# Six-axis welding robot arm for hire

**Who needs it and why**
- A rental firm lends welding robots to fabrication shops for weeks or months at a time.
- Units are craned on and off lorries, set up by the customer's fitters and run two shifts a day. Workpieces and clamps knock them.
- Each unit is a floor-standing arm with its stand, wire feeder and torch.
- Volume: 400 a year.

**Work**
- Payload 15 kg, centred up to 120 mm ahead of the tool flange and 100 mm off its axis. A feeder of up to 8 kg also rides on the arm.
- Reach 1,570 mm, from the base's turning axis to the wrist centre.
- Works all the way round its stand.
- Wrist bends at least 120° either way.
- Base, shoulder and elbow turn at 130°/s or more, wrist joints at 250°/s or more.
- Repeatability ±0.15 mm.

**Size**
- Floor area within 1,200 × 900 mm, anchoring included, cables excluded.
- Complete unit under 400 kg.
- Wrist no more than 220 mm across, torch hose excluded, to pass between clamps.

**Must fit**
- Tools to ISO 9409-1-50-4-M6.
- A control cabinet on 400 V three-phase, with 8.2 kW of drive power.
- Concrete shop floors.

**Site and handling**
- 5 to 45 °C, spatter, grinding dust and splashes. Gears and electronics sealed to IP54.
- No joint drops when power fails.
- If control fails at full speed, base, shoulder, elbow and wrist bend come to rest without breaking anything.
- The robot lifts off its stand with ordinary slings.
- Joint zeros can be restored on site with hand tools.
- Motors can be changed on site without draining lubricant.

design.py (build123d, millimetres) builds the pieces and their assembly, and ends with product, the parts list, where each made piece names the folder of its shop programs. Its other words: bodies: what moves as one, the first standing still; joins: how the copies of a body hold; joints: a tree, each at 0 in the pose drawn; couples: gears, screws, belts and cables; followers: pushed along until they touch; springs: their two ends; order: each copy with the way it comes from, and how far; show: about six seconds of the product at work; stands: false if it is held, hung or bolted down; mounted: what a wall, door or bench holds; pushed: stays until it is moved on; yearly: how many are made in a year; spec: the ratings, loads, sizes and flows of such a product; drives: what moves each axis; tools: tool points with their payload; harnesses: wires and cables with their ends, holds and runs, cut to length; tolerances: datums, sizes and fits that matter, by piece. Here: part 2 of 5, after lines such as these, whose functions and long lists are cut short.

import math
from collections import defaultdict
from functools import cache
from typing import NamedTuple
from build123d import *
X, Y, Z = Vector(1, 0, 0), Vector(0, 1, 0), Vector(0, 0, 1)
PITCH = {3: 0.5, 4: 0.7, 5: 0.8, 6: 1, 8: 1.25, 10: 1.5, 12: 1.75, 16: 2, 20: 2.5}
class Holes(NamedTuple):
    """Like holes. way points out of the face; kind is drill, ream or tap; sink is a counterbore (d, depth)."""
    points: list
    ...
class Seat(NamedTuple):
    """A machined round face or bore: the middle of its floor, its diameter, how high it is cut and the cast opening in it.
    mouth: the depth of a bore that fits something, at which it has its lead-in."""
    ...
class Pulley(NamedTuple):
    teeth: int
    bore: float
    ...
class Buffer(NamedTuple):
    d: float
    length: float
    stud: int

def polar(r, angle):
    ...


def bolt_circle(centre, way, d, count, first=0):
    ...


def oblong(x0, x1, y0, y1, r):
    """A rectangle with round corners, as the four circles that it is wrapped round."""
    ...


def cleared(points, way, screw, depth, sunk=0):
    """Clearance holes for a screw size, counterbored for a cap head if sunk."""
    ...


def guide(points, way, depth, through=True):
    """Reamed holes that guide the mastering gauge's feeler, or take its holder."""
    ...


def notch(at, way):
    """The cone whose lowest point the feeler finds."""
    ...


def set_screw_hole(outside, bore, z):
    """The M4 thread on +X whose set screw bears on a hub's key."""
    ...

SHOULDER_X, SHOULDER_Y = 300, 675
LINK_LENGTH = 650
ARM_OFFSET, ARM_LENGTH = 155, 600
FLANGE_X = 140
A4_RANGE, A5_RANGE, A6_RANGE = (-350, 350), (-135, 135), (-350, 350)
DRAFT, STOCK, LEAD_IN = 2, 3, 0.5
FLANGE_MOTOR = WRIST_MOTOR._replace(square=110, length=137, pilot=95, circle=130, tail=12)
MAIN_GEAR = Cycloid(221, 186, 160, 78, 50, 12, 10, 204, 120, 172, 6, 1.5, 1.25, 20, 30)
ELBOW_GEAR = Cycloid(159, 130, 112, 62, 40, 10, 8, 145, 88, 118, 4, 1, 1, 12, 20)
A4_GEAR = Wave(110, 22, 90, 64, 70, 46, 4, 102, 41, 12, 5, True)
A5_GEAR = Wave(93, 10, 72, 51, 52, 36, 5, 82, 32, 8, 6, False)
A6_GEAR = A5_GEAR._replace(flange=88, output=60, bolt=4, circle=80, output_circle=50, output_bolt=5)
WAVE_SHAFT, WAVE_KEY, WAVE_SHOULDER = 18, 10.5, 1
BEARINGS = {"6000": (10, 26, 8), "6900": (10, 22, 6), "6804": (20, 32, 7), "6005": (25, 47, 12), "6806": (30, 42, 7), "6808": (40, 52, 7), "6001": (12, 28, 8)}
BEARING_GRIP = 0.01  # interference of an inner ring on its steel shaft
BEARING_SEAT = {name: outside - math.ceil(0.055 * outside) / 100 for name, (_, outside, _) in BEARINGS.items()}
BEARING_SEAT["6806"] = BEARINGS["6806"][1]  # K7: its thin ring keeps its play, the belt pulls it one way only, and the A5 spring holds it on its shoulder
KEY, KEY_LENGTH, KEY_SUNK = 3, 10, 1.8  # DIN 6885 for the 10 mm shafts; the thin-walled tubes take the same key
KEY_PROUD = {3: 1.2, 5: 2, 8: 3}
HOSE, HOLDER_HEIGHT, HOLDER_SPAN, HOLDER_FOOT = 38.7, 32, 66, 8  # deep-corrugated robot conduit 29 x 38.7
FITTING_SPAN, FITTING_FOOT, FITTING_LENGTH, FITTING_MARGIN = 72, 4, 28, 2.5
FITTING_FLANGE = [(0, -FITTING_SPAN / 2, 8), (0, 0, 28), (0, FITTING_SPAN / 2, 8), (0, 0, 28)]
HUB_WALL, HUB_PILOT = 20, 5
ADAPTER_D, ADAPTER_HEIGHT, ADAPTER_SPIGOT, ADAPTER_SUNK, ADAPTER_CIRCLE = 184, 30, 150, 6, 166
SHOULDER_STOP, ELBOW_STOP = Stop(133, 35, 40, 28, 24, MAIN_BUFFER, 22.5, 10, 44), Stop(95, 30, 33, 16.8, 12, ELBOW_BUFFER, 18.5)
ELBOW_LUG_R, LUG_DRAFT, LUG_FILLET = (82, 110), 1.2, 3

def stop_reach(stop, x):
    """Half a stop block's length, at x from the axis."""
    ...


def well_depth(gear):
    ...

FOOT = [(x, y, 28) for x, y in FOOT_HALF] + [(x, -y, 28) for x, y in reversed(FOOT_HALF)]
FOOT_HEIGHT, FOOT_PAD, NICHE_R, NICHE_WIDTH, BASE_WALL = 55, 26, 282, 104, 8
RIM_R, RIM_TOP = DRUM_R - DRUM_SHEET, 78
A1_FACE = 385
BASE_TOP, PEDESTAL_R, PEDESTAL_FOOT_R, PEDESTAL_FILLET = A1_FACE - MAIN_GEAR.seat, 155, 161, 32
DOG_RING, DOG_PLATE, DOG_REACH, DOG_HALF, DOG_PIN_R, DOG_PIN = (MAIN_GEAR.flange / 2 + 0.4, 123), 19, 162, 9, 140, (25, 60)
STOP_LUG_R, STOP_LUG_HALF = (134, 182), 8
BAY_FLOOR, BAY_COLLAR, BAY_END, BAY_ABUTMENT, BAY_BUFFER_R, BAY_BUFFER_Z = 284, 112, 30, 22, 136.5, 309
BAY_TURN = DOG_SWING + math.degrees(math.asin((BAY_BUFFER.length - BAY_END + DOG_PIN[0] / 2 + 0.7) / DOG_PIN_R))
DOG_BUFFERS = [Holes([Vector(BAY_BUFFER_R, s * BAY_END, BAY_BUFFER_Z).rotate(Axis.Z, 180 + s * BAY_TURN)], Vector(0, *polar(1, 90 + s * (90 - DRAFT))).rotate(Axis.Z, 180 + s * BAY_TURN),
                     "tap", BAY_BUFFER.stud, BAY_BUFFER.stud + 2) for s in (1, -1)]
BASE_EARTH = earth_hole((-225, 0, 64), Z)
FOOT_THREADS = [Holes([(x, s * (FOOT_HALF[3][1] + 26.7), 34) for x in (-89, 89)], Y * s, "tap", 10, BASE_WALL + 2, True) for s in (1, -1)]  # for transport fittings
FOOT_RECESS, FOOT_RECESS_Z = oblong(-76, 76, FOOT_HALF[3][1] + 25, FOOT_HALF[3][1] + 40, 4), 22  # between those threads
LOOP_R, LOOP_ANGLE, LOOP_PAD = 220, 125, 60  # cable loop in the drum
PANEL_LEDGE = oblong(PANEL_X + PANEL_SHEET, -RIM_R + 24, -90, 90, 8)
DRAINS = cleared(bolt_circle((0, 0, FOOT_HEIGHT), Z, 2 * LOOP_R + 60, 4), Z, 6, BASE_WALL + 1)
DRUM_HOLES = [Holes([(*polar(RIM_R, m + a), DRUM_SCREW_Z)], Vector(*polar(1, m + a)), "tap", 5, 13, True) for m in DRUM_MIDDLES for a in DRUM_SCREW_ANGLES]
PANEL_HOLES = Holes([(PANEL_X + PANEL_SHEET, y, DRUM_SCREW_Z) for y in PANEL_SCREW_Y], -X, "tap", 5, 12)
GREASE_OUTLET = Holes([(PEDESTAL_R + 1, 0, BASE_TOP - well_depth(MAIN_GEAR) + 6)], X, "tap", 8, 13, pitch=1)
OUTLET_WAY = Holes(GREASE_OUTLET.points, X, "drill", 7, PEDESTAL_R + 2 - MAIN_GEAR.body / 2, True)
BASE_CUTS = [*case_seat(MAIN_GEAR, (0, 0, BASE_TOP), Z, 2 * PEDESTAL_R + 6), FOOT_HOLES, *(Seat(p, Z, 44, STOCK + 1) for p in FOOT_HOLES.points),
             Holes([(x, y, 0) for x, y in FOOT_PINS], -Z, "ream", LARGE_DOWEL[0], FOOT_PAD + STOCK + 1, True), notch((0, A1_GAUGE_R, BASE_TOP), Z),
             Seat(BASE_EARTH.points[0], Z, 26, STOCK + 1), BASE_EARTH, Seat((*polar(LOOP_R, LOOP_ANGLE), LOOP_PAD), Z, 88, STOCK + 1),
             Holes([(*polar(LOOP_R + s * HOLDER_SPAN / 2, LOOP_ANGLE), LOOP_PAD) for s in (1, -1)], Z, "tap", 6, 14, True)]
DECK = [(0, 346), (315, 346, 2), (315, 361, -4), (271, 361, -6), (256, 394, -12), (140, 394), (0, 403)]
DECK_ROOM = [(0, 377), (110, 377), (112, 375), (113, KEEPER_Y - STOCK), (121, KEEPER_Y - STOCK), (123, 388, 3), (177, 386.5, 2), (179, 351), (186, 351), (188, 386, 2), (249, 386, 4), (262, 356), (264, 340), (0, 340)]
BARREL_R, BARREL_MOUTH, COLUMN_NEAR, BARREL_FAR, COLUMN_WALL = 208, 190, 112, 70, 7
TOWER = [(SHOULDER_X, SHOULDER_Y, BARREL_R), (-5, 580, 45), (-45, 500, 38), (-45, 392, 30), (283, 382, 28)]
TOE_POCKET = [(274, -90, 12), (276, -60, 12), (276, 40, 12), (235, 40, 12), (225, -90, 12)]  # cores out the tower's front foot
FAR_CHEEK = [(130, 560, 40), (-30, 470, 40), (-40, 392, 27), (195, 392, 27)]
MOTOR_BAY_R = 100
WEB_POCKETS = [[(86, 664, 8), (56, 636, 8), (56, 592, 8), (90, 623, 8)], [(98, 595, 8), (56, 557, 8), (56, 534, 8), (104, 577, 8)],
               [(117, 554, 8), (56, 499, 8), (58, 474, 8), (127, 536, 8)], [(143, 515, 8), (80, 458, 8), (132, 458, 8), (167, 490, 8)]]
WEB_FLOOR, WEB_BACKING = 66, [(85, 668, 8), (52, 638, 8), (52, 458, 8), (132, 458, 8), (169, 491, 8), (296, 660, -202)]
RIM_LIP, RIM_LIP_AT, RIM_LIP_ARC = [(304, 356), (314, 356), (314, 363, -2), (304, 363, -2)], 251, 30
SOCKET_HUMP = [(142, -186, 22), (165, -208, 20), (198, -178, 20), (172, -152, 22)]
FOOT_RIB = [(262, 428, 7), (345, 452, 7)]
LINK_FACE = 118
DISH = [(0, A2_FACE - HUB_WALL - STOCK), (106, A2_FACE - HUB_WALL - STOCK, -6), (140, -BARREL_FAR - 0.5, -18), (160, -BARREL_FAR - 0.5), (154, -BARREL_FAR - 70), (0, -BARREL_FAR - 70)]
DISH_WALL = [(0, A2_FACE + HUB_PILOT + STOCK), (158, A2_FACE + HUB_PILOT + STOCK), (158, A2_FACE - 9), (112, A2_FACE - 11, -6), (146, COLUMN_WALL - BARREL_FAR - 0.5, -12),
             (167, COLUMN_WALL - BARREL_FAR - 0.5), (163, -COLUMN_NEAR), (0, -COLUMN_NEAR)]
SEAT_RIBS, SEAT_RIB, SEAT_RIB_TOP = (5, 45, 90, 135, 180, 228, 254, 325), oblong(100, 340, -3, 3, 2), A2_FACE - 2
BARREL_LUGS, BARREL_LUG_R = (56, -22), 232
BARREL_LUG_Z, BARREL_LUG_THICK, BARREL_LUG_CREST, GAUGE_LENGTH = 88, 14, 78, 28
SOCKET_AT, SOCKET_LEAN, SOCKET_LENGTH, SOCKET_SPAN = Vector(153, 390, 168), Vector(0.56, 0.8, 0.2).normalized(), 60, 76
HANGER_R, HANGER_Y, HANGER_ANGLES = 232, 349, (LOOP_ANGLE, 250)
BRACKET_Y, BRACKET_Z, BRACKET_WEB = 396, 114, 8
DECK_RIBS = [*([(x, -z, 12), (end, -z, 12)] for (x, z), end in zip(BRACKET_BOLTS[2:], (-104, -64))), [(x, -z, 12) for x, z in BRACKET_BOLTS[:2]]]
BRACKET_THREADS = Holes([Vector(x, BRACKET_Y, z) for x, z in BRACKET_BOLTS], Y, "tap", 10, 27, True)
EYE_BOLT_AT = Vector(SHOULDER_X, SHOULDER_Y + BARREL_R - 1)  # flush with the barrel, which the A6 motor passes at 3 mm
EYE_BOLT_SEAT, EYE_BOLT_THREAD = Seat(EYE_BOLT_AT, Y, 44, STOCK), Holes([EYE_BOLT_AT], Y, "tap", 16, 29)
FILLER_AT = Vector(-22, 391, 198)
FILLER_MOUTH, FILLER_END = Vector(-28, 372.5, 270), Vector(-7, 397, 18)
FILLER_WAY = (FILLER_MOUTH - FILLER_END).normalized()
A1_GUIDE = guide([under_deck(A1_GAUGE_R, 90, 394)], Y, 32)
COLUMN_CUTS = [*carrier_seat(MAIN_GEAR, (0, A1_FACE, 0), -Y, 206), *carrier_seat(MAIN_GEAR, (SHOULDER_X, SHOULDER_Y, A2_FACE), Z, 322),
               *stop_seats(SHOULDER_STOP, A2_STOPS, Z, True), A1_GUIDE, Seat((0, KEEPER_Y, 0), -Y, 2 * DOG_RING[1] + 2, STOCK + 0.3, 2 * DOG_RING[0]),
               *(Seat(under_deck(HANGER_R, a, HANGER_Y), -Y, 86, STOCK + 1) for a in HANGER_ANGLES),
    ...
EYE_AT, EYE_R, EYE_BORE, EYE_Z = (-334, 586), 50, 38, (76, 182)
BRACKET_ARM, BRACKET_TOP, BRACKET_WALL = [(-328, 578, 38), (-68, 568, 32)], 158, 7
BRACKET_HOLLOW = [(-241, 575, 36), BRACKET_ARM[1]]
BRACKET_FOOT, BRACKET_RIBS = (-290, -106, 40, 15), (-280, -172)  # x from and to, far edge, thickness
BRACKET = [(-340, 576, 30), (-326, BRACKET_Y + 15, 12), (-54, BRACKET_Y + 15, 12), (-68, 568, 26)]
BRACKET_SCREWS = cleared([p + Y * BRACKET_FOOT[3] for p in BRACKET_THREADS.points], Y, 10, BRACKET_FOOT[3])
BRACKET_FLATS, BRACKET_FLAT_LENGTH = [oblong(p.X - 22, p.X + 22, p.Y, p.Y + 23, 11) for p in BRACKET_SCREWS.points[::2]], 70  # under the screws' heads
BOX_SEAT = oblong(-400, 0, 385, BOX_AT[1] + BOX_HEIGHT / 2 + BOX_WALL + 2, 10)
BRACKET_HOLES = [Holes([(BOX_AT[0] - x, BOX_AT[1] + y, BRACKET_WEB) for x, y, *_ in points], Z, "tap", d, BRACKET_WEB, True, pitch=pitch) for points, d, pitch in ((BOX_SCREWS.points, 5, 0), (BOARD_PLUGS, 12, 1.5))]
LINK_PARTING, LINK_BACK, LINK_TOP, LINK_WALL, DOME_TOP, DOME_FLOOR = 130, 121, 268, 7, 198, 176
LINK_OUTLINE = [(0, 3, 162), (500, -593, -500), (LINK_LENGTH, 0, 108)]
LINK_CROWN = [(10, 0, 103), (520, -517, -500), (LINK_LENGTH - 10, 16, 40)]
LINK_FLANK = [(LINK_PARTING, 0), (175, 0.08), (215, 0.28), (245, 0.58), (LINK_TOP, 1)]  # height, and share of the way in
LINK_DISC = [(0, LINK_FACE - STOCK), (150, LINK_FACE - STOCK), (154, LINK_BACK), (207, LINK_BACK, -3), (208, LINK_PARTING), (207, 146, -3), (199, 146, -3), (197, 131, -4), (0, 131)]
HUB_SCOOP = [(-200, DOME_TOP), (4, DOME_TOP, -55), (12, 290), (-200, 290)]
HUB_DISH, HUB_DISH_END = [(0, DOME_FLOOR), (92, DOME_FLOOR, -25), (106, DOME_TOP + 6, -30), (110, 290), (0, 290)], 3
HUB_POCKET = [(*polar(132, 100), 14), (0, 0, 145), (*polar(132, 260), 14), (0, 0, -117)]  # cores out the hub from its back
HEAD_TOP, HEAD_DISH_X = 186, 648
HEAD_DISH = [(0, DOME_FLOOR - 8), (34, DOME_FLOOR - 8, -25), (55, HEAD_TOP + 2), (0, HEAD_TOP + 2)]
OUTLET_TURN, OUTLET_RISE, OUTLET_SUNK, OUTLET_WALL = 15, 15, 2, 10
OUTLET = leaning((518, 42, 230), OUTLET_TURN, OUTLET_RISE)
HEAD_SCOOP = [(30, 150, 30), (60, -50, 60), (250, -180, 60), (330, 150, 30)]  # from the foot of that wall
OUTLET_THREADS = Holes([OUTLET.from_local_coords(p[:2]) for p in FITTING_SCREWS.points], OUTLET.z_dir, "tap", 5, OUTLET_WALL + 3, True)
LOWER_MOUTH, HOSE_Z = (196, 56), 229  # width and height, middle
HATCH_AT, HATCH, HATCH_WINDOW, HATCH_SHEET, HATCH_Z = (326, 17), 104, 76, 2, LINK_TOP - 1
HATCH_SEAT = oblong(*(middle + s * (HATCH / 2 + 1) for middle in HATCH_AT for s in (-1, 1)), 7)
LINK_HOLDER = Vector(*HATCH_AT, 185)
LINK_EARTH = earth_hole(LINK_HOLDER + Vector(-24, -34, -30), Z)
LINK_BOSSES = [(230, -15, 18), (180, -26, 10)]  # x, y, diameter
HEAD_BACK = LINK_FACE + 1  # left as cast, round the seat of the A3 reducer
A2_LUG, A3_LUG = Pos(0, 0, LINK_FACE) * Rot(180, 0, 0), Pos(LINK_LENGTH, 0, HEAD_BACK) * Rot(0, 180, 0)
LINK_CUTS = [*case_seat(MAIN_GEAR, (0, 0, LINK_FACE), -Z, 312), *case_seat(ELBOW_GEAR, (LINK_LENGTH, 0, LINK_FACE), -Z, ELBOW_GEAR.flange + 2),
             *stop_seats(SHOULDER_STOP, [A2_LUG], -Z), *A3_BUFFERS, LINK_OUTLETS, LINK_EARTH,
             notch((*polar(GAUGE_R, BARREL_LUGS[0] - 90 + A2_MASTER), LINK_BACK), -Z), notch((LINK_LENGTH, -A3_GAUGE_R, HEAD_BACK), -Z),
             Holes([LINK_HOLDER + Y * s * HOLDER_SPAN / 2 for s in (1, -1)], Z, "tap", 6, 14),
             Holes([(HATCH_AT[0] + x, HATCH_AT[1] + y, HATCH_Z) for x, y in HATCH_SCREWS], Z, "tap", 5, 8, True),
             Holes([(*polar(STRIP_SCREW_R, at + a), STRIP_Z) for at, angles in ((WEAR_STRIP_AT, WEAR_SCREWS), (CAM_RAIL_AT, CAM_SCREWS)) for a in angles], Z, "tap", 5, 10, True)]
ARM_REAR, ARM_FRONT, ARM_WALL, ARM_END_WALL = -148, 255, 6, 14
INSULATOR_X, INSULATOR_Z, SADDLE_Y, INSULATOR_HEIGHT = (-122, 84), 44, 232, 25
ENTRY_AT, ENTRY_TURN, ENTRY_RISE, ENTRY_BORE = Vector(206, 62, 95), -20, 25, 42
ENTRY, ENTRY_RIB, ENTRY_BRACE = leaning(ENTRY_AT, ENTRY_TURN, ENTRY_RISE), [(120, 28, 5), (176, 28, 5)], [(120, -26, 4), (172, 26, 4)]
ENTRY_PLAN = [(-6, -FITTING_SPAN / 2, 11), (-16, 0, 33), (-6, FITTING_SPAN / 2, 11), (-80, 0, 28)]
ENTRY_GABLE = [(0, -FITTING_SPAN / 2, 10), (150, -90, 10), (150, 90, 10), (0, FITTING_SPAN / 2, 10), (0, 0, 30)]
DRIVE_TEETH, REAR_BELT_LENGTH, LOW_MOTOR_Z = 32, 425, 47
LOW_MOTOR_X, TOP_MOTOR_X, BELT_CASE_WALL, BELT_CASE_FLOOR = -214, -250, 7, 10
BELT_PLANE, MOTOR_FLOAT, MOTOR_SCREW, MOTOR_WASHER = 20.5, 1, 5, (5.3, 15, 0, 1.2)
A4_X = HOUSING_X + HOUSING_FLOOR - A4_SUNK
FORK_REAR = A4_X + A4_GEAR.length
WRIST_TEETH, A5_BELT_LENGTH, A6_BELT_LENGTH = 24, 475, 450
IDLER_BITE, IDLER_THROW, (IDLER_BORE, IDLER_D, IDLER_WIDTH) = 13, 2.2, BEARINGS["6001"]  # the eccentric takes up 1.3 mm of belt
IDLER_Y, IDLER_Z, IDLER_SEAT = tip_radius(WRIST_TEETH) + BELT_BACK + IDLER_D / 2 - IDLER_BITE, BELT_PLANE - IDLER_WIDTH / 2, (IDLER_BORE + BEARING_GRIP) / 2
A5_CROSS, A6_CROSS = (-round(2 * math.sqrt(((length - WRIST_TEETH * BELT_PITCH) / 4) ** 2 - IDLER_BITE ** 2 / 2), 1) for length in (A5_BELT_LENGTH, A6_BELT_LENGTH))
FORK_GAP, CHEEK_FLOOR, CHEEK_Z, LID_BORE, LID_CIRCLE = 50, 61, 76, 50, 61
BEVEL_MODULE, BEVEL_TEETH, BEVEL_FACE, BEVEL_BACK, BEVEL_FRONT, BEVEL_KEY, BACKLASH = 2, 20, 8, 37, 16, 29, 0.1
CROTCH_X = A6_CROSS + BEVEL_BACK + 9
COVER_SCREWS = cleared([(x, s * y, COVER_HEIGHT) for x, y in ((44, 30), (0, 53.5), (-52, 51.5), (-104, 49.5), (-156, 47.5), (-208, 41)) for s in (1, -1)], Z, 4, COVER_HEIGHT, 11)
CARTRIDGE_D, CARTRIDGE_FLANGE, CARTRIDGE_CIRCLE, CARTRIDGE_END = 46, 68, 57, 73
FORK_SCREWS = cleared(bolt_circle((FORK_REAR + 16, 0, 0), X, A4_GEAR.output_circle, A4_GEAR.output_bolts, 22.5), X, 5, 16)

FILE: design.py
# Fork and swing housing are two thirds full of gear oil ISO VG 150. Each has a filler above and a drain below; their screws and the gears' pilots go in with sealant
FORK_OIL = [Holes([(-232, s * 74, 0)], Y * s, "tap", 10, 10, True, pitch=1) for s in (1, -1)]
TUBE_SEAL, CORE_SEAL, CROSS_SEAL, TUBE_SEAL_FLOOR = (24, 30, 4), (10, 16, 4), (10, 22, 7), 12
CROSS_SEAL_FLOOR = BEVEL_BACK + 16
A4_NOTCH, A5_GAUGE_R = notch((-245, 0, -74), -Z), 54
FORK_CUTS = [Seat((FORK_REAR - 3, 0, 0), -X, 130, STOCK + 3), Seat((FORK_REAR, 0, 0), -X, A4_GEAR.output, 3, 0, 3), Seat((FORK_REAR + 21, 0, 0), -X, 27, 21), Seat((FORK_REAR + 7, 0, 0), -X, BEARING_SEAT["6804"], 7, 26, 7),
             Holes([(FORK_REAR, 0, 0)], -X, "bore", TUBE_SEAL[1], TUBE_SEAL_FLOOR), guide([(A5_GAUGE_R, 0, -CHEEK_Z)], -Z, CHEEK_Z - FORK_GAP),
             Holes([(CROTCH_X, 0, 0)], X, "bore", LID_BORE, CROTCH_X - FORK_REAR - 16), Holes(bolt_circle((CROTCH_X, 0, 0), X, LID_CIRCLE, 4, 45), X, "tap", 4, 7.5),
             cleared([p - X * 16 for p in FORK_SCREWS.points], -X, 5, 22),
             *(cut for x, s in ((A5_CROSS, 1), (A6_CROSS, -1)) for cut in (
                 Seat((0, 0, s * (FORK_GAP - 1)), Z * s, A5_GEAR.body, CHEEK_FLOOR - FORK_GAP + 1, 0, CHEEK_FLOOR - FORK_GAP + 1),
                 Seat((x, 0, s * (BEVEL_BACK + 2)), Z * s, CARTRIDGE_D, CHEEK_FLOOR - BEVEL_BACK - 2, 0, CHEEK_FLOOR - BEVEL_BACK - 2),
                 Holes(bolt_circle((0, 0, s * CHEEK_FLOOR), Z, A5_GEAR.circle, 8), Z * s, "tap", 5, CHEEK_FLOOR - FORK_GAP, True),
                 Holes(bolt_circle((x, 0, s * CHEEK_FLOOR), Z, CARTRIDGE_CIRCLE, 4), Z * s, "tap", 4, 9),
                 Holes([(x / 2 - IDLER_THROW, -s * IDLER_Y, s * CHEEK_FLOOR)], Z * s, "tap", 5, CHEEK_FLOOR - FORK_GAP, True),
                 Holes([(p[0], p[1], s * CHEEK_Z) for p in COVER_SCREWS.points], Z * s, "tap", 4, 10)))]
CARTRIDGE_SEAT, CAP_SEAT, LID_SEAT = (BEARING_SEAT[name] / 2 for name in ("6000", "6808", "6900"))
CARTRIDGE_BORE = [(CARTRIDGE_SEAT, CARTRIDGE_END, 0.3), (CARTRIDGE_SEAT, CARTRIDGE_END - 8), (9.5, CARTRIDGE_END - 8), (9.5, CROSS_SEAL_FLOOR),
                  (CROSS_SEAL[1] / 2, CROSS_SEAL_FLOOR), (CROSS_SEAL[1] / 2, BEVEL_BACK + 8, LEAD_IN), (CARTRIDGE_SEAT, BEVEL_BACK + 8), (CARTRIDGE_SEAT, BEVEL_BACK, 0.3)]
CARTRIDGE = [(CARTRIDGE_D / 2 - 0.015, BEVEL_BACK, LEAD_IN), (CARTRIDGE_D / 2 - 0.015, CHEEK_FLOOR), (CARTRIDGE_FLANGE / 2, CHEEK_FLOOR), (CARTRIDGE_FLANGE / 2, CHEEK_FLOOR + 5, LEAD_IN),
             (18, CHEEK_FLOOR + 5), (18, CARTRIDGE_END, LEAD_IN), *CARTRIDGE_BORE]
CARTRIDGE_SCREWS = cleared(bolt_circle((0, 0, CHEEK_FLOOR + 5), Z, CARTRIDGE_CIRCLE, 4), Z, 4, 5)
CARTRIDGE_GROOVE = (CARTRIDGE_D - 3.2, BEVEL_BACK + 5, 2.7)
SWING_R, SWING_Z, NOSE_R, NOSE_X = 45, 47, 47.5, 96
TRUNNION = [(CARTRIDGE_D / 2 - 0.015, BEVEL_BACK, LEAD_IN), (CARTRIDGE_D / 2 - 0.015, SWING_Z), (CARTRIDGE_FLANGE / 2, SWING_Z), (CARTRIDGE_FLANGE / 2, SWING_Z + 5, LEAD_IN),
            (21.5, SWING_Z + 5), (21.5, 60), (20, 60), (20, CARTRIDGE_END, LEAD_IN), *CARTRIDGE_BORE]
TRUNNION_SCREWS = cleared(bolt_circle((0, 0, SWING_Z + 5), Z, CARTRIDGE_CIRCLE, 4, 45), Z, 4, 5)
BEARING_CAP = [(CAP_SEAT, 58, LEAD_IN), (A5_GEAR.body / 2 - 0.015, 58, LEAD_IN), (A5_GEAR.body / 2 - 0.015, CHEEK_FLOOR), (A5_GEAR.flange / 2, CHEEK_FLOOR), (A5_GEAR.flange / 2, CHEEK_FLOOR + 10, LEAD_IN),
               (24.5, CHEEK_FLOOR + 10), (24.5, 67.3), (CAP_SEAT, 67.3)]
CAP_SCREWS = cleared(bolt_circle((0, 0, CHEEK_FLOOR + 10), Z, A5_GEAR.circle, 8), Z, 5, 10)
LID_R, LID_RIM, LID_CONE = 36, 6, 19
GEAR_LID = [(0, -1), (9, -1), (9, -3), (LID_SEAT, -3), (LID_SEAT, -9, 0.3), (LID_BORE / 2 - 0.015, -9, LEAD_IN), (LID_BORE / 2 - 0.015, 0), (LID_R, 0), (LID_R, LID_RIM),
            (LID_R - LID_CONE, LID_RIM + LID_CONE), (0, LID_RIM + LID_CONE)]
LID_GROOVE = (LID_BORE - 3.2, -6, 2.7)
LID_SCREWS = cleared(bolt_circle((0, 0, 4), Z, LID_CIRCLE, 4, 45), Z, 4, 4)
LID_POCKETS = [Seat(p, Z, 13, 15) for p in LID_SCREWS.points]
# The stops of A5 are two buffers on the lid's cone, between the cheeks. Just past each end of the range the swing housing's nose meets one squarely, before the tool flange can reach the fork
WRIST_BUFFER, BUFFER_ALONG_NOSE, BUFFER_GAP = Buffer(25, 8, 6), 88, 1
BUFFER_FOOT, BUFFER_WAY = (v.rotate(Axis.Y, A5_RANGE[1]) for v in (Vector(NOSE_R + BUFFER_GAP + WRIST_BUFFER.length, 0, BUFFER_ALONG_NOSE), -X))
BUFFER_SEATS = [Seat(BUFFER_FOOT.rotate(Axis.Z, a) - Z * CROTCH_X, BUFFER_WAY.rotate(Axis.Z, a), WRIST_BUFFER.d + 5, STOCK) for a in (0, 180)]
A5_BUFFERS = [Holes([seat.at], seat.way, "tap", WRIST_BUFFER.stud, WRIST_BUFFER.stud + 2) for seat in BUFFER_SEATS]
A5_Z = CHEEK_FLOOR + A5_GEAR.flange_height
A5_OUTPUT, A6_X = A5_Z - A5_GEAR.length, NOSE_X - A6_GEAR.flange_height
NOSE = [(0, 0), (41, 0), (42, 58, -10), (NOSE_R, 68, -8), (NOSE_R, NOSE_X + STOCK), (0, NOSE_X + STOCK + 2)]
NOSE_LUG = [(66, -49, 6), (72, -40, 7), (52, -35, 7)]
NOSE_BEARING_X = 40  # this bearing floats; the A6 gear's shaft locates the mitre gear in it
NOSE_RING = 66  # bore of the O-ring under the A6 gear
SWING_OIL = [Holes([(0, s * (SWING_R + 1), 0)], Y * s, "tap", 10, 25, True, pitch=1) for s in (1, -1)]
A6_GUIDE = guide([(x, -41.5, 0) for x in (24, 38)], -Y, 7, False)
# A ring spreads the 14.5 kN of each screw to 125 MPa. The face is dry, with sealant only round the pilot: friction carries 280 N m, 2.6 times the peak torque of A5
SWING_RING, SWING_FLOOR = (20, 44, 0, 3), A5_OUTPUT - 4
SWING_RING_HOLES, SWING_SCREWS = (cleared(bolt_circle((0, 0, z), Z, A5_GEAR.output_circle, A5_GEAR.output_bolts, 22.5), Z, A5_GEAR.output_bolt, depth)
                                  for z, depth in ((SWING_RING[3], SWING_RING[3]), (A5_OUTPUT, A5_OUTPUT - SWING_FLOOR + 1)))
SWING_CUTS = [Seat((0, 0, SWING_Z), Z, 96, STOCK + 1), Seat((0, 0, A5_OUTPUT + 2), Z, A5_GEAR.body + 2, SWING_Z - A5_OUTPUT - 2), Seat((0, 0, A5_OUTPUT), Z, A5_GEAR.output, 2, 0, 2), Seat((0, 0, SWING_FLOOR - 1), Z, SWING_RING[0], SWING_SCREWS.depth),
              Seat((0, 0, -SWING_Z), -Z, 96, STOCK + 1, 30), Seat((0, 0, SWING_FLOOR), -Z, CARTRIDGE_D - 1, SWING_Z + SWING_FLOOR), Seat((0, 0, -BEVEL_BACK + 2), -Z, CARTRIDGE_D, SWING_Z - BEVEL_BACK + 2, 44, SWING_Z - BEVEL_BACK + 2),
              SWING_SCREWS, Holes(bolt_circle((0, 0, -SWING_Z), Z, CARTRIDGE_CIRCLE, 4, 45), -Z, "tap", 4, 9),
              Seat((NOSE_X, 0, 0), X, 112, STOCK + 3, 56), Seat((A6_X, 0, 0), X, A6_GEAR.flange, NOSE_X - A6_X, 56, NOSE_X - A6_X), Seat((54, 0, 0), X, 64, A6_X - 54, 30),
              Seat((A6_X - 1.5, 0, 0), X, NOSE_RING + 4, 1.5, 56), notch((A5_GAUGE_R, 0, -42), -Z),
              Seat((10, 0, 0), X, 44, 44), Seat((NOSE_BEARING_X - 1, 0, 0), X, 47, 15, 43, 15), Holes(bolt_circle((A6_X, 0, 0), X, A6_GEAR.circle, 8), X, "tap", A6_GEAR.bolt, 12)]
FLANGE_THICK = FLANGE_X - A6_X - A6_GEAR.length
# Tool flange ISO 9409-1-50-4-M6: pilot 63 h8, recess 31.5 H7, pin 6 H7.
TOOL_FLANGE = [(0, -3), (9.99, -3, LEAD_IN), (9.99, 0), (31.49, 0, LEAD_IN), (31.49, FLANGE_THICK, LEAD_IN), (15.75, FLANGE_THICK, LEAD_IN), (15.75, FLANGE_THICK - 6), (0, FLANGE_THICK - 6)]
FLANGE_SCREWS = cleared(bolt_circle((0, 0, FLANGE_THICK), Z, A6_GEAR.output_circle, 8, 22.5), Z, 5, FLANGE_THICK, 6)
FLANGE_HOLES = [FLANGE_SCREWS, Holes(bolt_circle((0, 0, FLANGE_THICK), Z, 50, 4, 45), Z, "tap", 6, 11), Holes([(25, 0, FLANGE_THICK)], Z, "ream", 6, 8)]
A6_NOTCH = notch((-31.5, 0, FLANGE_THICK / 2), -X)
A4_PULLEY = Pulley(DRIVE_TEETH, 30, 3, 33.8, 44, 13, 7, "6804")
A5_PULLEY = Pulley(DRIVE_TEETH - 4, 20, 3, 34, 34, 11, 5)
A4_MOTOR_PULLEY = Pulley(DRIVE_TEETH, 14, 5, 20, 30, 36.5, 14)
A5_MOTOR_PULLEY = Pulley(DRIVE_TEETH + 4, 14, 5, 20, 30, 9.5, 5.5)  # 3800 rpm at the full speed of A5
WRIST_PULLEY = Pulley(WRIST_TEETH, 10, 3, 14, 14, 1, 8.5)
PULLEY_FLANGE, PULLEY_WIDTH, PULLEY_Z = 1.5, 12.5, CARTRIDGE_END + 1
A5_BEARING_X = ARM_REAR - A4_PULLEY.hub_length - PULLEY_FLANGE - PULLEY_WIDTH
A5_SPRING_FITTED = 2  # a wave spring between bearing and pulley seats the A4 and A5 shafts, and gives as the warm arm grows round them
A5_BELT_PLANE = ARM_REAR - A5_BEARING_X + BELT_PLANE
COUPLING_X, COUPLING_LENGTH, COUPLING_STEP = -203, 45, 14
SPRING_FITTED = COUPLING_X - COUPLING_STEP - TOP_MOTOR_X - FLANGE_MOTOR.shaft_length  # a wave spring keeps the A6 shaft's gear against its bearing
# The coupling slides on the motor's shaft, which alone carries this end of the A6 shaft: 0.2 mm of offset bend the slim shaft with 6 N.
COUPLING_BORE = FLANGE_MOTOR.shaft + 0.05
COUPLING = [(5, 0, 0.3), (14, 0, LEAD_IN), (14, COUPLING_LENGTH, LEAD_IN), (COUPLING_BORE / 2, COUPLING_LENGTH, 1.5), (COUPLING_BORE / 2, COUPLING_STEP), (5, COUPLING_STEP)]
COUPLING_KEYWAYS, COUPLING_SCREW = [(10, KEY, 0, COUPLING_STEP), (14, 5, COUPLING_STEP + 2, COUPLING_LENGTH)], set_screw_hole(28, 10, 7)
# Mitre gears: bore and hub, keyway, set screw. They run at up to 10.5 m/s, so their flanks are ground after hardening.
# Each is thrust against a pack of shims, picked from 0.5 to 1.5 in steps of 0.05, that puts its apex on its mate's axis: a pair's backlash is then 0.17 to 0.23
SHIM = 1
BEVEL_CONE, BEVEL_ROOT, LONG_BEVEL_END = BEVEL_MODULE * BEVEL_TEETH / math.sqrt(2), 2.5, A6_X - WAVE_SHOULDER - SHIM
BEVEL_GEAR, HOLLOW_BEVEL = (((bore, [(hub / 2, BEVEL_BACK - SHIM, 0.3), (bore / 2, BEVEL_BACK - SHIM, 0.3)]),
                             (bore, KEY, BEVEL_FRONT - 1, BEVEL_BACK), set_screw_hole(hub, bore, BEVEL_KEY)) for bore, hub in ((10, 24), (20, 33)))
LONG_BEVEL_SEAT = (BEARINGS["6005"][0] + BEARING_GRIP) / 2
LONG_BEVEL = ((14, [(15.5, NOSE_BEARING_X), (LONG_BEVEL_SEAT, NOSE_BEARING_X), (LONG_BEVEL_SEAT, LONG_BEVEL_END, LEAD_IN), (5, LONG_BEVEL_END, 0.3), (5, LONG_BEVEL_END - 20), (7, LONG_BEVEL_END - 20)]),
              (10, KEY, LONG_BEVEL_END - 21, LONG_BEVEL_END), set_screw_hole(25, 10, A6_X - WAVE_KEY))
# Shafts: outside, bore, from, to, middles of the keys.
A4_SHAFT = (30, 24, ARM_REAR - 19, ARM_LENGTH + A4_X, (ARM_REAR - 7, ARM_LENGTH + A4_X - 9))
A5_SHAFT = (20, 13, A5_BEARING_X - 20, ARM_LENGTH + A5_CROSS - BEVEL_FRONT, (A5_BEARING_X - 7, ARM_LENGTH + A5_CROSS - BEVEL_KEY))
A6_SHAFT = (10, 0, COUPLING_X - COUPLING_STEP, ARM_LENGTH + CROTCH_X - 3, (COUPLING_X - 7, ARM_LENGTH + A6_CROSS + BEVEL_KEY))
CROSS_SHAFT = (10, 0, BEVEL_FRONT, A5_Z + WAVE_SHAFT, (BEVEL_KEY, A5_Z + WAVE_KEY))
SPACER_BORE, SPACER_END = A5_SHAFT[0] + 0.05, A5_CROSS - FORK_REAR - 7
SHAFT_SPACER = [(SPACER_BORE / 2, BEVEL_BACK, 0.3), (TUBE_SEAL[0] / 2, BEVEL_BACK), (TUBE_SEAL[0] / 2, SPACER_END, LEAD_IN), (SPACER_BORE / 2, SPACER_END)]
# A sealed needle bearing in the A5 tube steadies the A6 shaft: it whirls at 7500 rpm, 1.5 times its top speed.
NEEDLE_D, NEEDLE_WIDTH, NEEDLE_FLOOR = 14, 14, 186
NEEDLE_SEAT = NEEDLE_D - 0.02  # the low limit of N6: a drawn cup takes its size and its hold from this bore
TUBE_BORES = [Holes([(0, 0, A5_SHAFT[3])], Z, kind, d, depth, True)
              for kind, d, depth in (("ream", NEEDLE_SEAT, NEEDLE_FLOOR), ("drill", NEEDLE_D + 0.5, NEEDLE_FLOOR - NEEDLE_WIDTH - 2), ("ream", CORE_SEAL[1], CORE_SEAL[2] + 1))]

# ---------------------------------------------------------------- welding equipment
FEEDER_PLATE = (-225, 106, 150, 5)  # x from and to, width, thickness
FEEDER_Y = SADDLE_Y + INSULATOR_HEIGHT + FEEDER_PLATE[3]
FEEDER_X, FEEDER_WIDTH, FEEDER_HEIGHT, HOOD_HEIGHT, WIRE_HEIGHT = (-108, 60), 140, 110, 52, 69
FEEDER_MIDDLE, LEAD_AT, LEAD_WAY = sum(FEEDER_X) / 2, Vector(-126, 22, -88), Vector(-0.6, -0.64, -0.48)
FEED_ROLLS = [(FEEDER_MIDDLE + sx * 26, WIRE_HEIGHT + sy * 15.6) for sx in (1, -1) for sy in (1, -1)]
FEEDER_BOLTS = [(x, s * 50) for x in (-80, 35) for s in (1, -1)]
ISOLATOR_THICK, MOUNT_CIRCLE, MOUNT_LENGTH = 18, 66, 110
ISOLATOR = [(0, -4), (15.7, -4, LEAD_IN), (15.7, 0), (39, 0, 1), (39, ISOLATOR_THICK, 1), (0, ISOLATOR_THICK)]
ISOLATOR_WASHER = (6.4, 12, 0, 1.6)  # ISO 7089
ISOLATOR_SCREWS = cleared(bolt_circle((0, 0, ISOLATOR_THICK), Z, 50, 4, 45), Z, 6, ISOLATOR_THICK)._replace(sink=(13, 9))
ISOLATOR_HOLES = [ISOLATOR_SCREWS, Holes(bolt_circle((0, 0, ISOLATOR_THICK), Z, MOUNT_CIRCLE, 4), Z, "tap", 5, 12), Holes([(25, 0, ISOLATOR_THICK)], Z, "ream", 6, ISOLATOR_THICK, True)]
TORCH_Y, TORCH_STEP, TORCH_SLANT, HOLDER_WIDTH, HOLDER_SHEET, HOLDER_BEND = 86, 20, 35, 40, 8, 10
HOLDER_Y = (-20, 22, 22 + TORCH_STEP / math.tan(math.radians(TORCH_SLANT)), TORCH_Y + 20)  # lower end, the two bends, upper end
HOLDER_SCREWS, TORCH_HOLE = cleared([(HOLDER_SHEET, 0, s * 10) for s in (1, -1)], X, 6, HOLDER_SHEET), Holes([(TORCH_STEP + HOLDER_SHEET, TORCH_Y, 0)], X, "ream", 24, HOLDER_SHEET, True)
# A dowel and a diamond pin locate the holder on the collision mount, and another diamond pin clocks the torch
SMALL_DOWEL, MOUNT_PINS_Y, TORCH_PIN_R = (4, 12), (-12, 12), 16
HOLDER_PINS = Holes([*((HOLDER_SHEET, y, 0) for y in MOUNT_PINS_Y), (TORCH_STEP + HOLDER_SHEET, TORCH_Y - TORCH_PIN_R, 0)], X, "ream", SMALL_DOWEL[0], HOLDER_SHEET, True)
CONTACT_WAY, CONTACT_Z = Vector(*polar(1, 40)), 17  # the stop contact's socket on the mount
MOUNT_SCREWS, MOUNT_THREADS = cleared(bolt_circle((0, 0, 86), Z, MOUNT_CIRCLE, 4), Z, 5, 86, 80), [(0, p[2], MOUNT_LENGTH) for p in HOLDER_SCREWS.points]
TORCH_BODY, NECK_STRAIGHT, NECK_R, NECK_ANGLE, NECK_END, NOZZLE_LENGTH = 45, 57, 150, 45, 8, 48


# ================================================================ shapes that recur
def cornered(points):
    """The edges of a closed outline, each as two or three points. A third number on a point is a chamfer, or a radius if negative."""
    corners = []
    for k, point in enumerate(points):
        p = Vector(*point[:2])
        size = point[2] if len(point) > 2 else 0
        a, b = ((Vector(*points[j % len(points)][:2]) - p).normalized() for j in (k - 1, k + 1))
        if size < 0:
            half = math.radians(a.get_angle(b)) / 2
            corners.append([p - a * size / math.tan(half), p - (a + b).normalized() * size * (1 / math.sin(half) - 1), p - b * size / math.tan(half)])
        else:
            corners.append([p + a * size, p + b * size] if size else [p])
    return [edge for c, after in zip(corners, corners[1:] + corners[:1]) for edge in (c, [c[-1], after[0]]) if len(edge) > 1]


def wire_of(edges):
    return Wire([Edge.make_line(*e) if len(e) == 2 else Edge.make_three_point_arc(*e) for e in edges])


def profile(points, plane=Plane.XZ):
    return plane * Face(wire_of(cornered(points)))


ABOUT_X = Plane((0, 0, 0), x_dir=Y, z_dir=-Z)  # takes a profile of (radius, x)


def wrapped(circles, grow=0):
    """The arcs and lines of a band laid anticlockwise round circles (x, y, r); it passes inside those of negative radius."""
    rounds = [(Vector(x, y), r + grow) for x, y, r in circles]
    normals = [math.degrees(math.atan2((q - p).Y, (q - p).X) - math.acos((r - s) / (q - p).length)) for (p, r), (q, s) in zip(rounds, rounds[1:] + rounds[:1])]
    arcs = []
    for (p, r), before, after in zip(rounds, normals[-1:] + normals, normals):
        sweep = (after - before) % 360 - 360 * (r < 0)
        arcs.append([p + Vector(*polar(r, before + sweep * f)) for f in (0, 0.5, 1)])
    return [edge for arc, after in zip(arcs, arcs[1:] + arcs[:1]) for edge in (arc, [arc[-1], after[0]])]


def outline(circles, grow=0, plane=Plane.XY):
    return plane * Face(wire_of(wrapped(circles, grow)))


def drafted(circles, height, edge=0, grow=0, plane=Plane.XY, draft=DRAFT):
    """A pad that stands on the plane (hangs under it, if height is negative), with draft and a rounded edge."""
    with BuildPart() as pad:
        top = plane.offset(height)
        loft([outline(circles, grow, plane), outline(circles, grow - abs(height) * math.tan(math.radians(draft)), top)], ruled=True)
        if edge:
            fillet(pad.faces().sort_by(Axis(plane.origin, plane.z_dir * height))[-1].edges(), edge)
    return pad.part


def facing(at, way, x=None):
    """A place whose Z points along way."""
    return Location(Plane(at, x_dir=x, z_dir=way))


def turned(points, at=(0, 0, 0), way=Z):
    return facing(at, way) * Solid.revolve(profile(points), 360, Axis.Z)


def boss(at, way, d, height):
    """A round boss with draft, d across at its tip."""
    return turned([(0, 0), (d / 2 + height * math.tan(math.radians(DRAFT)), 0), (d / 2, height), (0, height)], at, way)


def core_size(holes):
    """Diameter and depth of what is drilled ahead of a tap or reamer."""
    if holes.kind == "tap":
        pitch = holes.pitch or PITCH[holes.d]
        return round(holes.d - pitch + 0.001, 1), holes.depth + 2 * pitch
    return (round(holes.d - (0.2 if holes.d < 13 else 0.5), 1), holes.depth + 1) if holes.kind == "ream" else (holes.d, holes.depth)


def cutters(features):
    """The rooms that seats and holes take."""
    rooms = []
    for f in features:
        r = f.d / 2
        if isinstance(f, Seat):
            wall = [(r, f.mouth - LEAD_IN), (r + LEAD_IN, f.mouth), (r + LEAD_IN, f.height + 0.1)] if f.mouth else [(r, f.height + 0.1)]
            rooms.append(turned([(0, 0), (r, 0), *wall, (0, f.height + 0.1)], f.at, f.way))
            continue
        core, deep = core_size(f)
        mouth = [(0, 1), (f.sink[0] / 2, 1), (f.sink[0] / 2, -f.sink[1]), (r, -f.sink[1])] if f.sink else [(0, 1), (r, 1)]
        ahead = {"tap": [(core / 2, -f.depth), (core / 2, -deep)], "ream": [((r + core / 2) / 2, -deep)]}.get(f.kind, [])
        end = [(0, -f.depth)] if f.through or f.kind == "bore" else [*ahead, (0, -deep - 0.3 * core)]
        rooms += [turned([*mouth, (r, -f.depth), *end], p, f.way) for p in f.points]
    return rooms


def groove(root, start, width):
    return profile([(root / 2, start), (root / 2 + 3, start), (root / 2 + 3, start + width), (root / 2, start + width)])


def keyway(bore, key, start, end):
    return Solid.make_box(bore / 2 + KEY_PROUD[key] + 0.2, key, end - start, Plane((0, -key / 2, start)))


def half_tooth(module, teeth, r):
    """Half the angle that a 20 degree involute tooth spans at radius r."""
    pressure, pitch = math.radians(20), module * teeth / 2
    at = math.acos(min(pitch * math.cos(pressure) / r, 1))
    return math.degrees((math.pi * module / 2 - BACKLASH) / (2 * pitch) + math.tan(pressure) - pressure - math.tan(at) + at)


def spur(module, teeth, z, beyond=0):
    """A spur gear's outline at height z, with a tooth on +X; beyond lengthens the teeth past their tips."""
    pitch, edges = module * teeth / 2, []
    root, form, tip = pitch - 1.25 * module, pitch - 0.85 * module, pitch + module + beyond
    flank = [(r, half_tooth(module, teeth, r)) for r in (form, pitch - 0.4 * module, pitch, pitch + 0.5 * module, tip)]
    foot = flank[0][1] + math.degrees(0.25 * module / root)
    for a in (360 * k / teeth for k in range(teeth)):
        up, down = ([Vector(*polar(r, a + s * h), z) for r, h in flank] for s in (-1, 1))
        before, after, onward = (Vector(*polar(root, b), z) for b in (a - foot, a + foot, a + 360 / teeth - foot))
        edges += [Edge.make_line(before, up[0]), Edge.make_spline(up), Edge.make_line(up[-1], down[-1]), Edge.make_spline(down[::-1]), Edge.make_line(down[0], after), Edge.make_line(after, onward)]
    return Face(Wire(edges))


# ================================================================ castings: skin and cored room, with machining stock
def niches(grow):
    """The four open pockets in which the foot bolts stand."""
    shape = oblong(NICHE_R, NICHE_R + 100, -NICHE_WIDTH / 2, NICHE_WIDTH / 2, 14)
    return [Rot(0, 0, 45 + 90 * k) * drafted(shape, FOOT_PAD + STOCK - FOOT_HEIGHT - 1 - 5 * grow, 0 if grow else 3, grow, Plane.XY.offset(FOOT_HEIGHT + 1)) for k in range(4)]


def stop_bay(grow=0, floor=BAY_FLOOR):
    """The bay in the pedestal's rim, whose end walls bear the A1 buffers."""
    corners = [(*Vector(x, s * (BAY_END - 3)).rotate(Axis.Z, 180 + s * BAY_TURN).to_tuple()[:2], 3) for x, s in ((175, 1), (BAY_COLLAR + 1.2, 1), (BAY_COLLAR + 1.2, -1), (175, -1))]
    top = BASE_TOP + STOCK + 1
    return drafted([*corners[:2], (0, 0, -BAY_COLLAR), *corners[2:], (-40, 0, 150)], floor - top, 0, grow + (top - BAY_BUFFER_Z) * math.tan(math.radians(DRAFT)), Plane.XY.offset(top))


@cache
def base_skin():
    with BuildPart() as skin:
        add(drafted(FOOT, FOOT_HEIGHT + STOCK, 6, plane=Plane.XY.offset(-STOCK)))
        add(niches(0), mode=Mode.SUBTRACT)
        add([Rot(0, 0, a) * drafted(FOOT_RECESS, FOOT_HEIGHT, plane=Plane.XY.offset(FOOT_RECESS_Z), draft=-DRAFT) for a in (0, 180)], mode=Mode.SUBTRACT)
        revolve(profile([(0, 50), (PEDESTAL_FOOT_R + 45, 50), (PEDESTAL_FOOT_R, FOOT_HEIGHT + 8, -PEDESTAL_FILLET), (PEDESTAL_R, BASE_TOP + STOCK), (0, BASE_TOP + STOCK)]), Axis.Z)
        revolve(profile([(RIM_R - 12, 50), (RIM_R + 0.1, 50), (RIM_R - 0.4, RIM_TOP, -2), (RIM_R - 11, RIM_TOP, -2)]), Axis.Z)
        add(drafted(PANEL_LEDGE, RIM_TOP - 51, 2, 0.1, Plane.XY.offset(50), 1))
        add(boss((*polar(LOOP_R, LOOP_ANGLE), 50), Z, 82, LOOP_PAD + STOCK - 50))
        add(boss(Vector(BASE_EARTH.points[0]) - Z * 12, Z, 20, 12 + STOCK))
        # A pier outside the pedestal backs the whole foot of each A1 buffer
        add([Rot(0, 0, 180 + s * BAY_TURN) * drafted(oblong(130, 160, s * 42 - 18, s * 42 + 18, 6), BASE_TOP - 52, 0, 10, Plane.XY.offset(50)) for s in (1, -1)])
        add(stop_bay(), mode=Mode.SUBTRACT)
    return skin.part


@cache
def base_room():
    """The hollow under foot and pedestal, with a rib to each bolt and one for the grease outlet"""
    floor, ceiling = BASE_TOP - well_depth(MAIN_GEAR) - BASE_WALL, FOOT_HEIGHT - BASE_WALL
    with BuildPart() as room:
        add(drafted(FOOT, ceiling + STOCK, 5, -BASE_WALL - 1, Plane.XY.offset(-STOCK)))
        add(niches(BASE_WALL), mode=Mode.SUBTRACT)
        revolve(profile([(0, ceiling - 1), (PEDESTAL_FOOT_R + 17, ceiling - 1), (PEDESTAL_FOOT_R - BASE_WALL, ceiling + 24), (0, ceiling + 24)]), Axis.Z)
        with Locations((0, 0, 42)), PolarLocations((PEDESTAL_R + NICHE_R) / 2 - 5, 4, 45):
            Box(NICHE_R - PEDESTAL_R + 4, BASE_WALL + 2, 70, mode=Mode.SUBTRACT)
        revolve(profile([(0, 0), (PEDESTAL_FOOT_R - BASE_WALL + 3, 0), (PEDESTAL_R - BASE_WALL + 2, BASE_TOP - 16), (115, BASE_TOP - 16, -5), (112, floor, -10), (0, floor)]), Axis.Z)
        add(drafted(oblong(90, PEDESTAL_R, -11, 11, 3), floor + 2 - BASE_TOP, plane=Plane.XY.offset(BASE_TOP)), mode=Mode.SUBTRACT)
        add(stop_bay(BAY_ABUTMENT, BAY_FLOOR - BASE_WALL - 1), mode=Mode.SUBTRACT)
    return room.part


def cast_well(gear, at, way, reach=10):
    """A reducer's well as cast, reaching on past its face."""
    r, depth = gear.body / 2 - STOCK, well_depth(gear) - STOCK
    return turned([(0, -depth), (r - 2, -depth, -4), (r, reach), (0, reach)], at, way)

def make_base():
    with BuildPart() as base:
        add(base_skin())
        add([base_room(), cast_well(MAIN_GEAR, (0, 0, BASE_TOP), Z)], mode=Mode.SUBTRACT)
        split(bisect_by=Plane.XY)
        add(cutters([*BASE_CUTS, *DRUM_HOLES, *DOG_BUFFERS, *FOOT_THREADS, PANEL_HOLES, DRAINS, OUTLET_WAY, GREASE_OUTLET]), mode=Mode.SUBTRACT)
    return base.part


def deck_plane(y):
    """Level at height y on the column; its own y is the column's -Z."""
    return Plane((0, y, 0), x_dir=X, z_dir=Y)


def motor_bay(grow=0):
    """The A1 motor's room between the cheeks, open to the rear and above."""
    shape = [(0, 0, MOTOR_BAY_R), (-92, MOTOR_BAY_R - 10, 10), (-92, 10 - MOTOR_BAY_R, 10)]
    return Solid.extrude(outline(shape, grow, deck_plane(A1_FACE + HUB_WALL + STOCK - 3 * grow)), Y * 420)


def stop_lug():
    """The lug that drives the trailing stop, and its web to the rib that keeps the ring down. Its flanks point at A1."""
    (inner, outer), slope = STOP_LUG_R, math.tan(math.radians(STOP_LUG_HALF))
    corners = [(x, s * (x * slope - 4), 4) for x, s in ((inner, -1), (outer, -1), (outer, 1), (inner, 1))]
    return [drafted(corners, BASE_TOP + 2 - 392, 0, 1.3, deck_plane(392)), drafted(oblong(116, inner + 8, -13, 13, 3), BASE_TOP + DOG_PLATE + 4 - 392, plane=deck_plane(392))]


@cache
def column_skin():
    with BuildPart() as skin:
        add([drafted(TOWER, COLUMN_NEAR, 8), drafted(TOWER, -BARREL_FAR, 20)])
        add(drafted(FAR_CHEEK, -COLUMN_NEAR, 8))
        revolve(profile(DECK, Plane.XY), Axis.Y)
        revolve(profile(RIM_LIP, Plane.XY).rotate(Axis.Y, RIM_LIP_AT), Axis.Y, RIM_LIP_ARC)
        add(drafted(SOCKET_HUMP, 32, 10, plane=deck_plane(358), draft=15))
        add([boss((0, A1_FACE, 0), Y, ADAPTER_D + 2, HUB_WALL + STOCK + 1), stop_lug()[0], boss(FILLER_MOUTH - FILLER_WAY * 12, FILLER_WAY, 18, 12)])
        for a in BARREL_LUGS:
            lug = [(SHOULDER_X + x, SHOULDER_Y + y, r) for (x, y), r in ((polar(BARREL_LUG_R - 12, a), 14), (polar(BARREL_R - 22, a), 20))]
            add([drafted(lug, z - BARREL_LUG_CREST, 3, plane=Plane.XY.offset(BARREL_LUG_CREST)) for z in (BARREL_LUG_Z + STOCK, BARREL_LUG_Z - BARREL_LUG_THICK)])
        for p in BRACKET_THREADS.points:
            add(boss(p - Y * 14, Y, 32, 14 + STOCK))
        add(turned([(0, -24), (21, -24), (20, STOCK - 1), (0, STOCK - 0.3)], EYE_BOLT_AT, Y))
        add([drafted(pocket, WEB_FLOOR - COLUMN_NEAR, 3, 1.5, Plane.XY.offset(COLUMN_NEAR), 3) - motor_bay(COLUMN_WALL) for pocket in WEB_POCKETS], mode=Mode.SUBTRACT)
        add(drafted(FOOT_RIB, 5, 0, 0, Plane.XY.offset(COLUMN_NEAR - 1), 30))
    return skin.part


@cache
def column_rooms():
    """Under the deck, in the tower, and the dish of the A2 motor"""
    shoulder = Vector(SHOULDER_X, SHOULDER_Y)
    with BuildPart() as deck:
        revolve(profile(DECK_ROOM, Plane.XY), Axis.Y)
        add(drafted(TOE_POCKET, 50, 3, plane=deck_plane(341)))
        add([boss(SOCKET_AT + Y * 3, -Y, 104, 18), boss(FILLER_AT, -Y, 28, 22), boss(A1_GUIDE.points[0], -Y, 18, A1_GUIDE.depth - 1)], mode=Mode.SUBTRACT)
        add(drafted([(-14, -100, 9), (FILLER_MOUTH.X, -FILLER_MOUTH.Z, 10)], -28, plane=deck_plane(392)) - turned([(0, 350), (116, 350), (116, 400), (0, 400)], way=Y), mode=Mode.SUBTRACT)
        add([*stop_lug(), *(drafted(rib, 1 - BRACKET_THREADS.depth, plane=deck_plane(BRACKET_Y)) for rib in DECK_RIBS)], mode=Mode.SUBTRACT)
        add([Rot(0, a, 0) * drafted(oblong(HANGER_R - 41, HANGER_R + 42, -8, 8, 6), HANGER_Y - STOCK - 391.5, plane=deck_plane(392)) for a in HANGER_ANGLES], mode=Mode.SUBTRACT)
    with BuildPart() as tower:
        add([drafted(TOWER, COLUMN_NEAR - 11, 5, -COLUMN_WALL), drafted(TOWER, COLUMN_WALL - BARREL_FAR, 13, -COLUMN_WALL)])
        add(drafted(FAR_CHEEK, 11 - COLUMN_NEAR, 5, -COLUMN_WALL - 1))
        split(bisect_by=deck_plane(400))
        split(bisect_by=Plane.YZ.offset(60))
        add([motor_bay(COLUMN_WALL), turned(DISH_WALL, shoulder), boss(EYE_BOLT_AT, -Y, 32, EYE_BOLT_THREAD.depth + 17)], mode=Mode.SUBTRACT)
        add(boss(shoulder + Z * 90, Z, 2 * BARREL_MOUTH - 4, 80))
        add([Pos(shoulder) * Rot(0, 0, a) * drafted(SEAT_RIB, -SEAT_RIB_TOP - COLUMN_NEAR, plane=Plane.XY.offset(SEAT_RIB_TOP), draft=-0.5) for a in SEAT_RIBS], mode=Mode.SUBTRACT)
        fillet(tower.edges(Select.NEW), 3)
        add(drafted(WEB_BACKING, WEB_FLOOR - COLUMN_WALL - COLUMN_NEAR, 5, COLUMN_WALL + 1.5, Plane.XY.offset(COLUMN_NEAR), 3), mode=Mode.SUBTRACT)
    return deck.part, tower.part, turned(DISH, shoulder)


def make_column():
    with BuildPart() as column:
        add(column_skin())
        for room in (*column_rooms(), motor_bay()):
            add(room, mode=Mode.SUBTRACT)
        add(cutters([*COLUMN_CUTS, EYE_BOLT_SEAT]), mode=Mode.SUBTRACT)
    return column.part


@cache
def bracket_skin():
    back, (far, near), (x0, x1, toe, thickness) = Plane.XY.offset(BRACKET_Z), EYE_Z, BRACKET_FOOT
    with BuildPart() as skin:
        add([drafted(BRACKET, BRACKET_WEB + STOCK, plane=back), drafted(BRACKET_ARM, BRACKET_TOP - BRACKET_Z, 20, plane=back)])
        add(turned([(0, far), (EYE_R - 1, far, -6), (EYE_R, BRACKET_Z), (EYE_R - 2, near, -10), (0, near)], (*EYE_AT, 0)))
        top = BRACKET_Y + thickness + STOCK
        add([drafted(oblong(x0, x1, BRACKET_Y - STOCK, top, 3), height, plane=back, draft=1.2) for height in (toe - BRACKET_Z, BRACKET_WEB + 1)])
        for x in BRACKET_RIBS:
            loft([outline(oblong(x - half, x + half, top - 8, top + height, 3), plane=Plane.XY.offset(z)) for z, half, height in ((BRACKET_Z, 5.5, 66), (toe + 4, 4, 2))], ruled=True)
    return skin.part


@cache
def bracket_rooms():
    """The eye's bore, and the hollow in the back of the arm"""
    (far, near), r = EYE_Z, EYE_BORE / 2
    bore = turned([(0, far - 20), (r + 3, far - 20), (r + 4, far), (r, far + 4), (r, near - 4), (r + 4, near), (r + 3, near + 20), (0, near + 20)], (*EYE_AT, 0))
    return bore, drafted(BRACKET_HOLLOW, BRACKET_TOP - BRACKET_WALL - BRACKET_Z, 13, -BRACKET_WALL, Plane.XY.offset(BRACKET_Z))


def make_rear_bracket():
    with BuildPart() as bracket:
        add(bracket_skin())
        add(list(bracket_rooms()), mode=Mode.SUBTRACT)
        extrude(outline(BOX_SEAT, plane=Plane.XY.offset(BRACKET_Z + BRACKET_WEB)), STOCK, mode=Mode.SUBTRACT)
        split(bisect_by=deck_plane(BRACKET_Y))
        extrude([outline(flat, plane=Plane.XY.offset(BRACKET_FOOT[2])) for flat in BRACKET_FLATS], BRACKET_FLAT_LENGTH, mode=Mode.SUBTRACT)
        add(cutters([BRACKET_SCREWS]), mode=Mode.SUBTRACT)
        with Locations((0, 0, BRACKET_Z)):
            add(cutters(BRACKET_HOLES), mode=Mode.SUBTRACT)
    return bracket.part


def elbow_lug():
    """A lug of the A3 stop, with the fillet round its root"""
    inner, outer = ELBOW_LUG_R
    corners = [(x, s * (stop_reach(ELBOW_STOP, x) - 2 / math.cos(math.radians(ELBOW_STOP.half))), 2) for x, s in ((inner + 2, -1), (outer - 2, -1), (outer - 2, 1), (inner + 2, 1))]
    with BuildPart() as lug:
        add(drafted(corners, 5, 0, LUG_FILLET + 2, Plane.XY.offset(-5)))
        add(drafted(corners, ELBOW_STOP.height, 1, ELBOW_STOP.buffer_z * math.tan(math.radians(LUG_DRAFT)), draft=LUG_DRAFT))
        fillet(lug.faces().filter_by(Plane.XY).sort_by(Axis.Z)[1].inner_wires()[0].edges(), LUG_FILLET)
    return lug.part


def fitting_seat(plane, height):
    """What is milled away for a conduit's flanged fitting."""
    return Solid.extrude(outline(FITTING_FLANGE, FITTING_MARGIN, plane), plane.z_dir * height)


def link_hull(wall=0):
    """A flat back with round edges, the crowned flank and the flat face."""
    with BuildPart() as hull:
        sections = []
        for z, share in LINK_FLANK:
            circles = [[a + share * (b - a) for a, b in zip(low, high)] for low, high in zip(LINK_OUTLINE, LINK_CROWN)]
            sections.append(outline(circles, wall * (share / 2 - 1), Plane.XY.offset(z - wall * share if share else z + wall)))
        loft(sections)
        add(drafted(LINK_OUTLINE, LINK_BACK - LINK_PARTING, 6, -wall, Plane.XY.offset(LINK_PARTING + wall)))
    return hull.part


def head_scoop(wall=0):
    """Takes the head down beside the front flank, which runs on as a falling ridge."""
    face, floor = OUTLET.offset(OUTLET_SUNK), HEAD_TOP - wall
    foot = face.origin + face.x_dir * (floor - face.origin.Z) / face.x_dir.Z
    return Pos(foot) * Rot(0, 0, OUTLET_TURN) * drafted(HEAD_SCOOP, -120, 14 + wall, wall + 120 * math.tan(math.radians(OUTLET_RISE)), Plane.XY.offset(120), OUTLET_RISE)


@cache
def link_skin():
    with BuildPart() as skin:
        add(link_hull())
        add(head_scoop(), mode=Mode.SUBTRACT)
        fillet(skin.edges(Select.NEW), 8)
        extrude(profile(HUB_SCOOP), 200, both=True, mode=Mode.SUBTRACT)
        fillet(skin.edges(Select.NEW), 8)
        add(turned(HUB_DISH).split(Plane.YZ.offset(HUB_DISH_END), Keep.BOTTOM), mode=Mode.SUBTRACT)
        add(turned(HEAD_DISH, (HEAD_DISH_X, 0, 0)), mode=Mode.SUBTRACT)
        revolve(profile(LINK_DISC), Axis.Z)
        for d, z in ((212, HEAD_BACK), (ELBOW_GEAR.flange + 1, LINK_FACE - STOCK)):
            add(boss((LINK_LENGTH, 0, LINK_PARTING - 2), -Z, d, LINK_PARTING - 2 - z))
        add(A3_LUG * elbow_lug())
        add([boss((x, y, LINK_TOP - 1), Z, d, 3) for x, y, d in LINK_BOSSES])
    return skin.part


@cache
def link_room():
    """The duct from the lower mouth to the outlet, with the post of the hose holder"""
    with BuildPart() as room:
        add(link_hull(LINK_WALL))
        extrude(profile([(18, 100), (503, 100), (503, 145), (562, 145), (562, 280), (18, 280)]), 200, both=True, mode=Mode.INTERSECT)
        add(head_scoop(OUTLET_WALL + OUTLET_SUNK), mode=Mode.SUBTRACT)
        top = LINK_FACE + well_depth(MAIN_GEAR) + 9
        revolve(profile([(0, 110), (150, 110), (148, 145, -5), (116, 150, -5), (108, top, -8), (0, top)]), Axis.Z, mode=Mode.SUBTRACT)
        (x, y), (width, height) = HATCH_AT, LOWER_MOUTH
        add(drafted(oblong(x - 11, x + 11, y - 43, y + 43, 10), LINK_HOLDER.Z - 120, plane=Plane.XY.offset(120)), mode=Mode.SUBTRACT)
        add(boss(LINK_EARTH.points[0] - Z * 35, Z, 16, 35), mode=Mode.SUBTRACT)
        extrude(outline(oblong(-width / 2, width / 2, HOSE_Z - height / 2, HOSE_Z + height / 2, 22), plane=Plane.YZ.offset(-10)), 35, X)
        add(boss(OUTLET.offset(-OUTLET_WALL - 4).origin, OUTLET.z_dir, HOSE - 2, 40))
        extrude(outline(oblong(x - HATCH_WINDOW / 2, x + HATCH_WINDOW / 2, y - 44, y + 44, 12), plane=Plane.XY.offset(LINK_TOP - 15)), 25)
    return room.part


def hub_pocket():
    back = LINK_FACE - STOCK
    return drafted(HUB_POCKET, DOME_TOP - 14 - back, 6, plane=Plane.XY.offset(back), draft=3)


def make_link_arm():
    with BuildPart() as link:
        add(link_skin())
        add([link_room(), hub_pocket(), fitting_seat(OUTLET, 2 * STOCK)], mode=Mode.SUBTRACT)
        extrude(outline(HATCH_SEAT, plane=Plane.XY.offset(HATCH_Z)), 5, mode=Mode.SUBTRACT)
        add(cutters([*LINK_CUTS, OUTLET_THREADS]), mode=Mode.SUBTRACT)
    return link.part


def arm_section(x, y0, y1, half, corner, wall=0):
    y0, y1, half, corner = y0 + wall, y1 - wall, half - wall, corner - wall
    lean = half * math.tan(math.radians(DRAFT))
    points = [(y0, 0), (y0 + lean, -half, -corner), (y1 - lean, -half, -corner), (y1, 0), (y1 - lean, half, -corner), (y0 + lean, half, -corner)]
    edges = wire_of(cornered(points)).edges()
    edges = [e if e.geom_type == GeomType.LINE else Edge.make_bezier(e @ 0, e @ 0 + (e % 0) * 0.54 * corner, e @ 1 - (e % 1) * 0.54 * corner, e @ 1) for e in edges]
    return Plane.YZ.offset(x) * Wire(edges)


def entry_hood():
    walls = Pos(ENTRY_AT.X, ENTRY_AT.Y) * Rot(0, 0, ENTRY_TURN) * drafted(ENTRY_PLAN, 130, grow=1.5, draft=1.2)
    return walls & Solid.extrude(outline(ENTRY_GABLE, plane=ENTRY.offset(STOCK)), ENTRY.z_dir * -160)
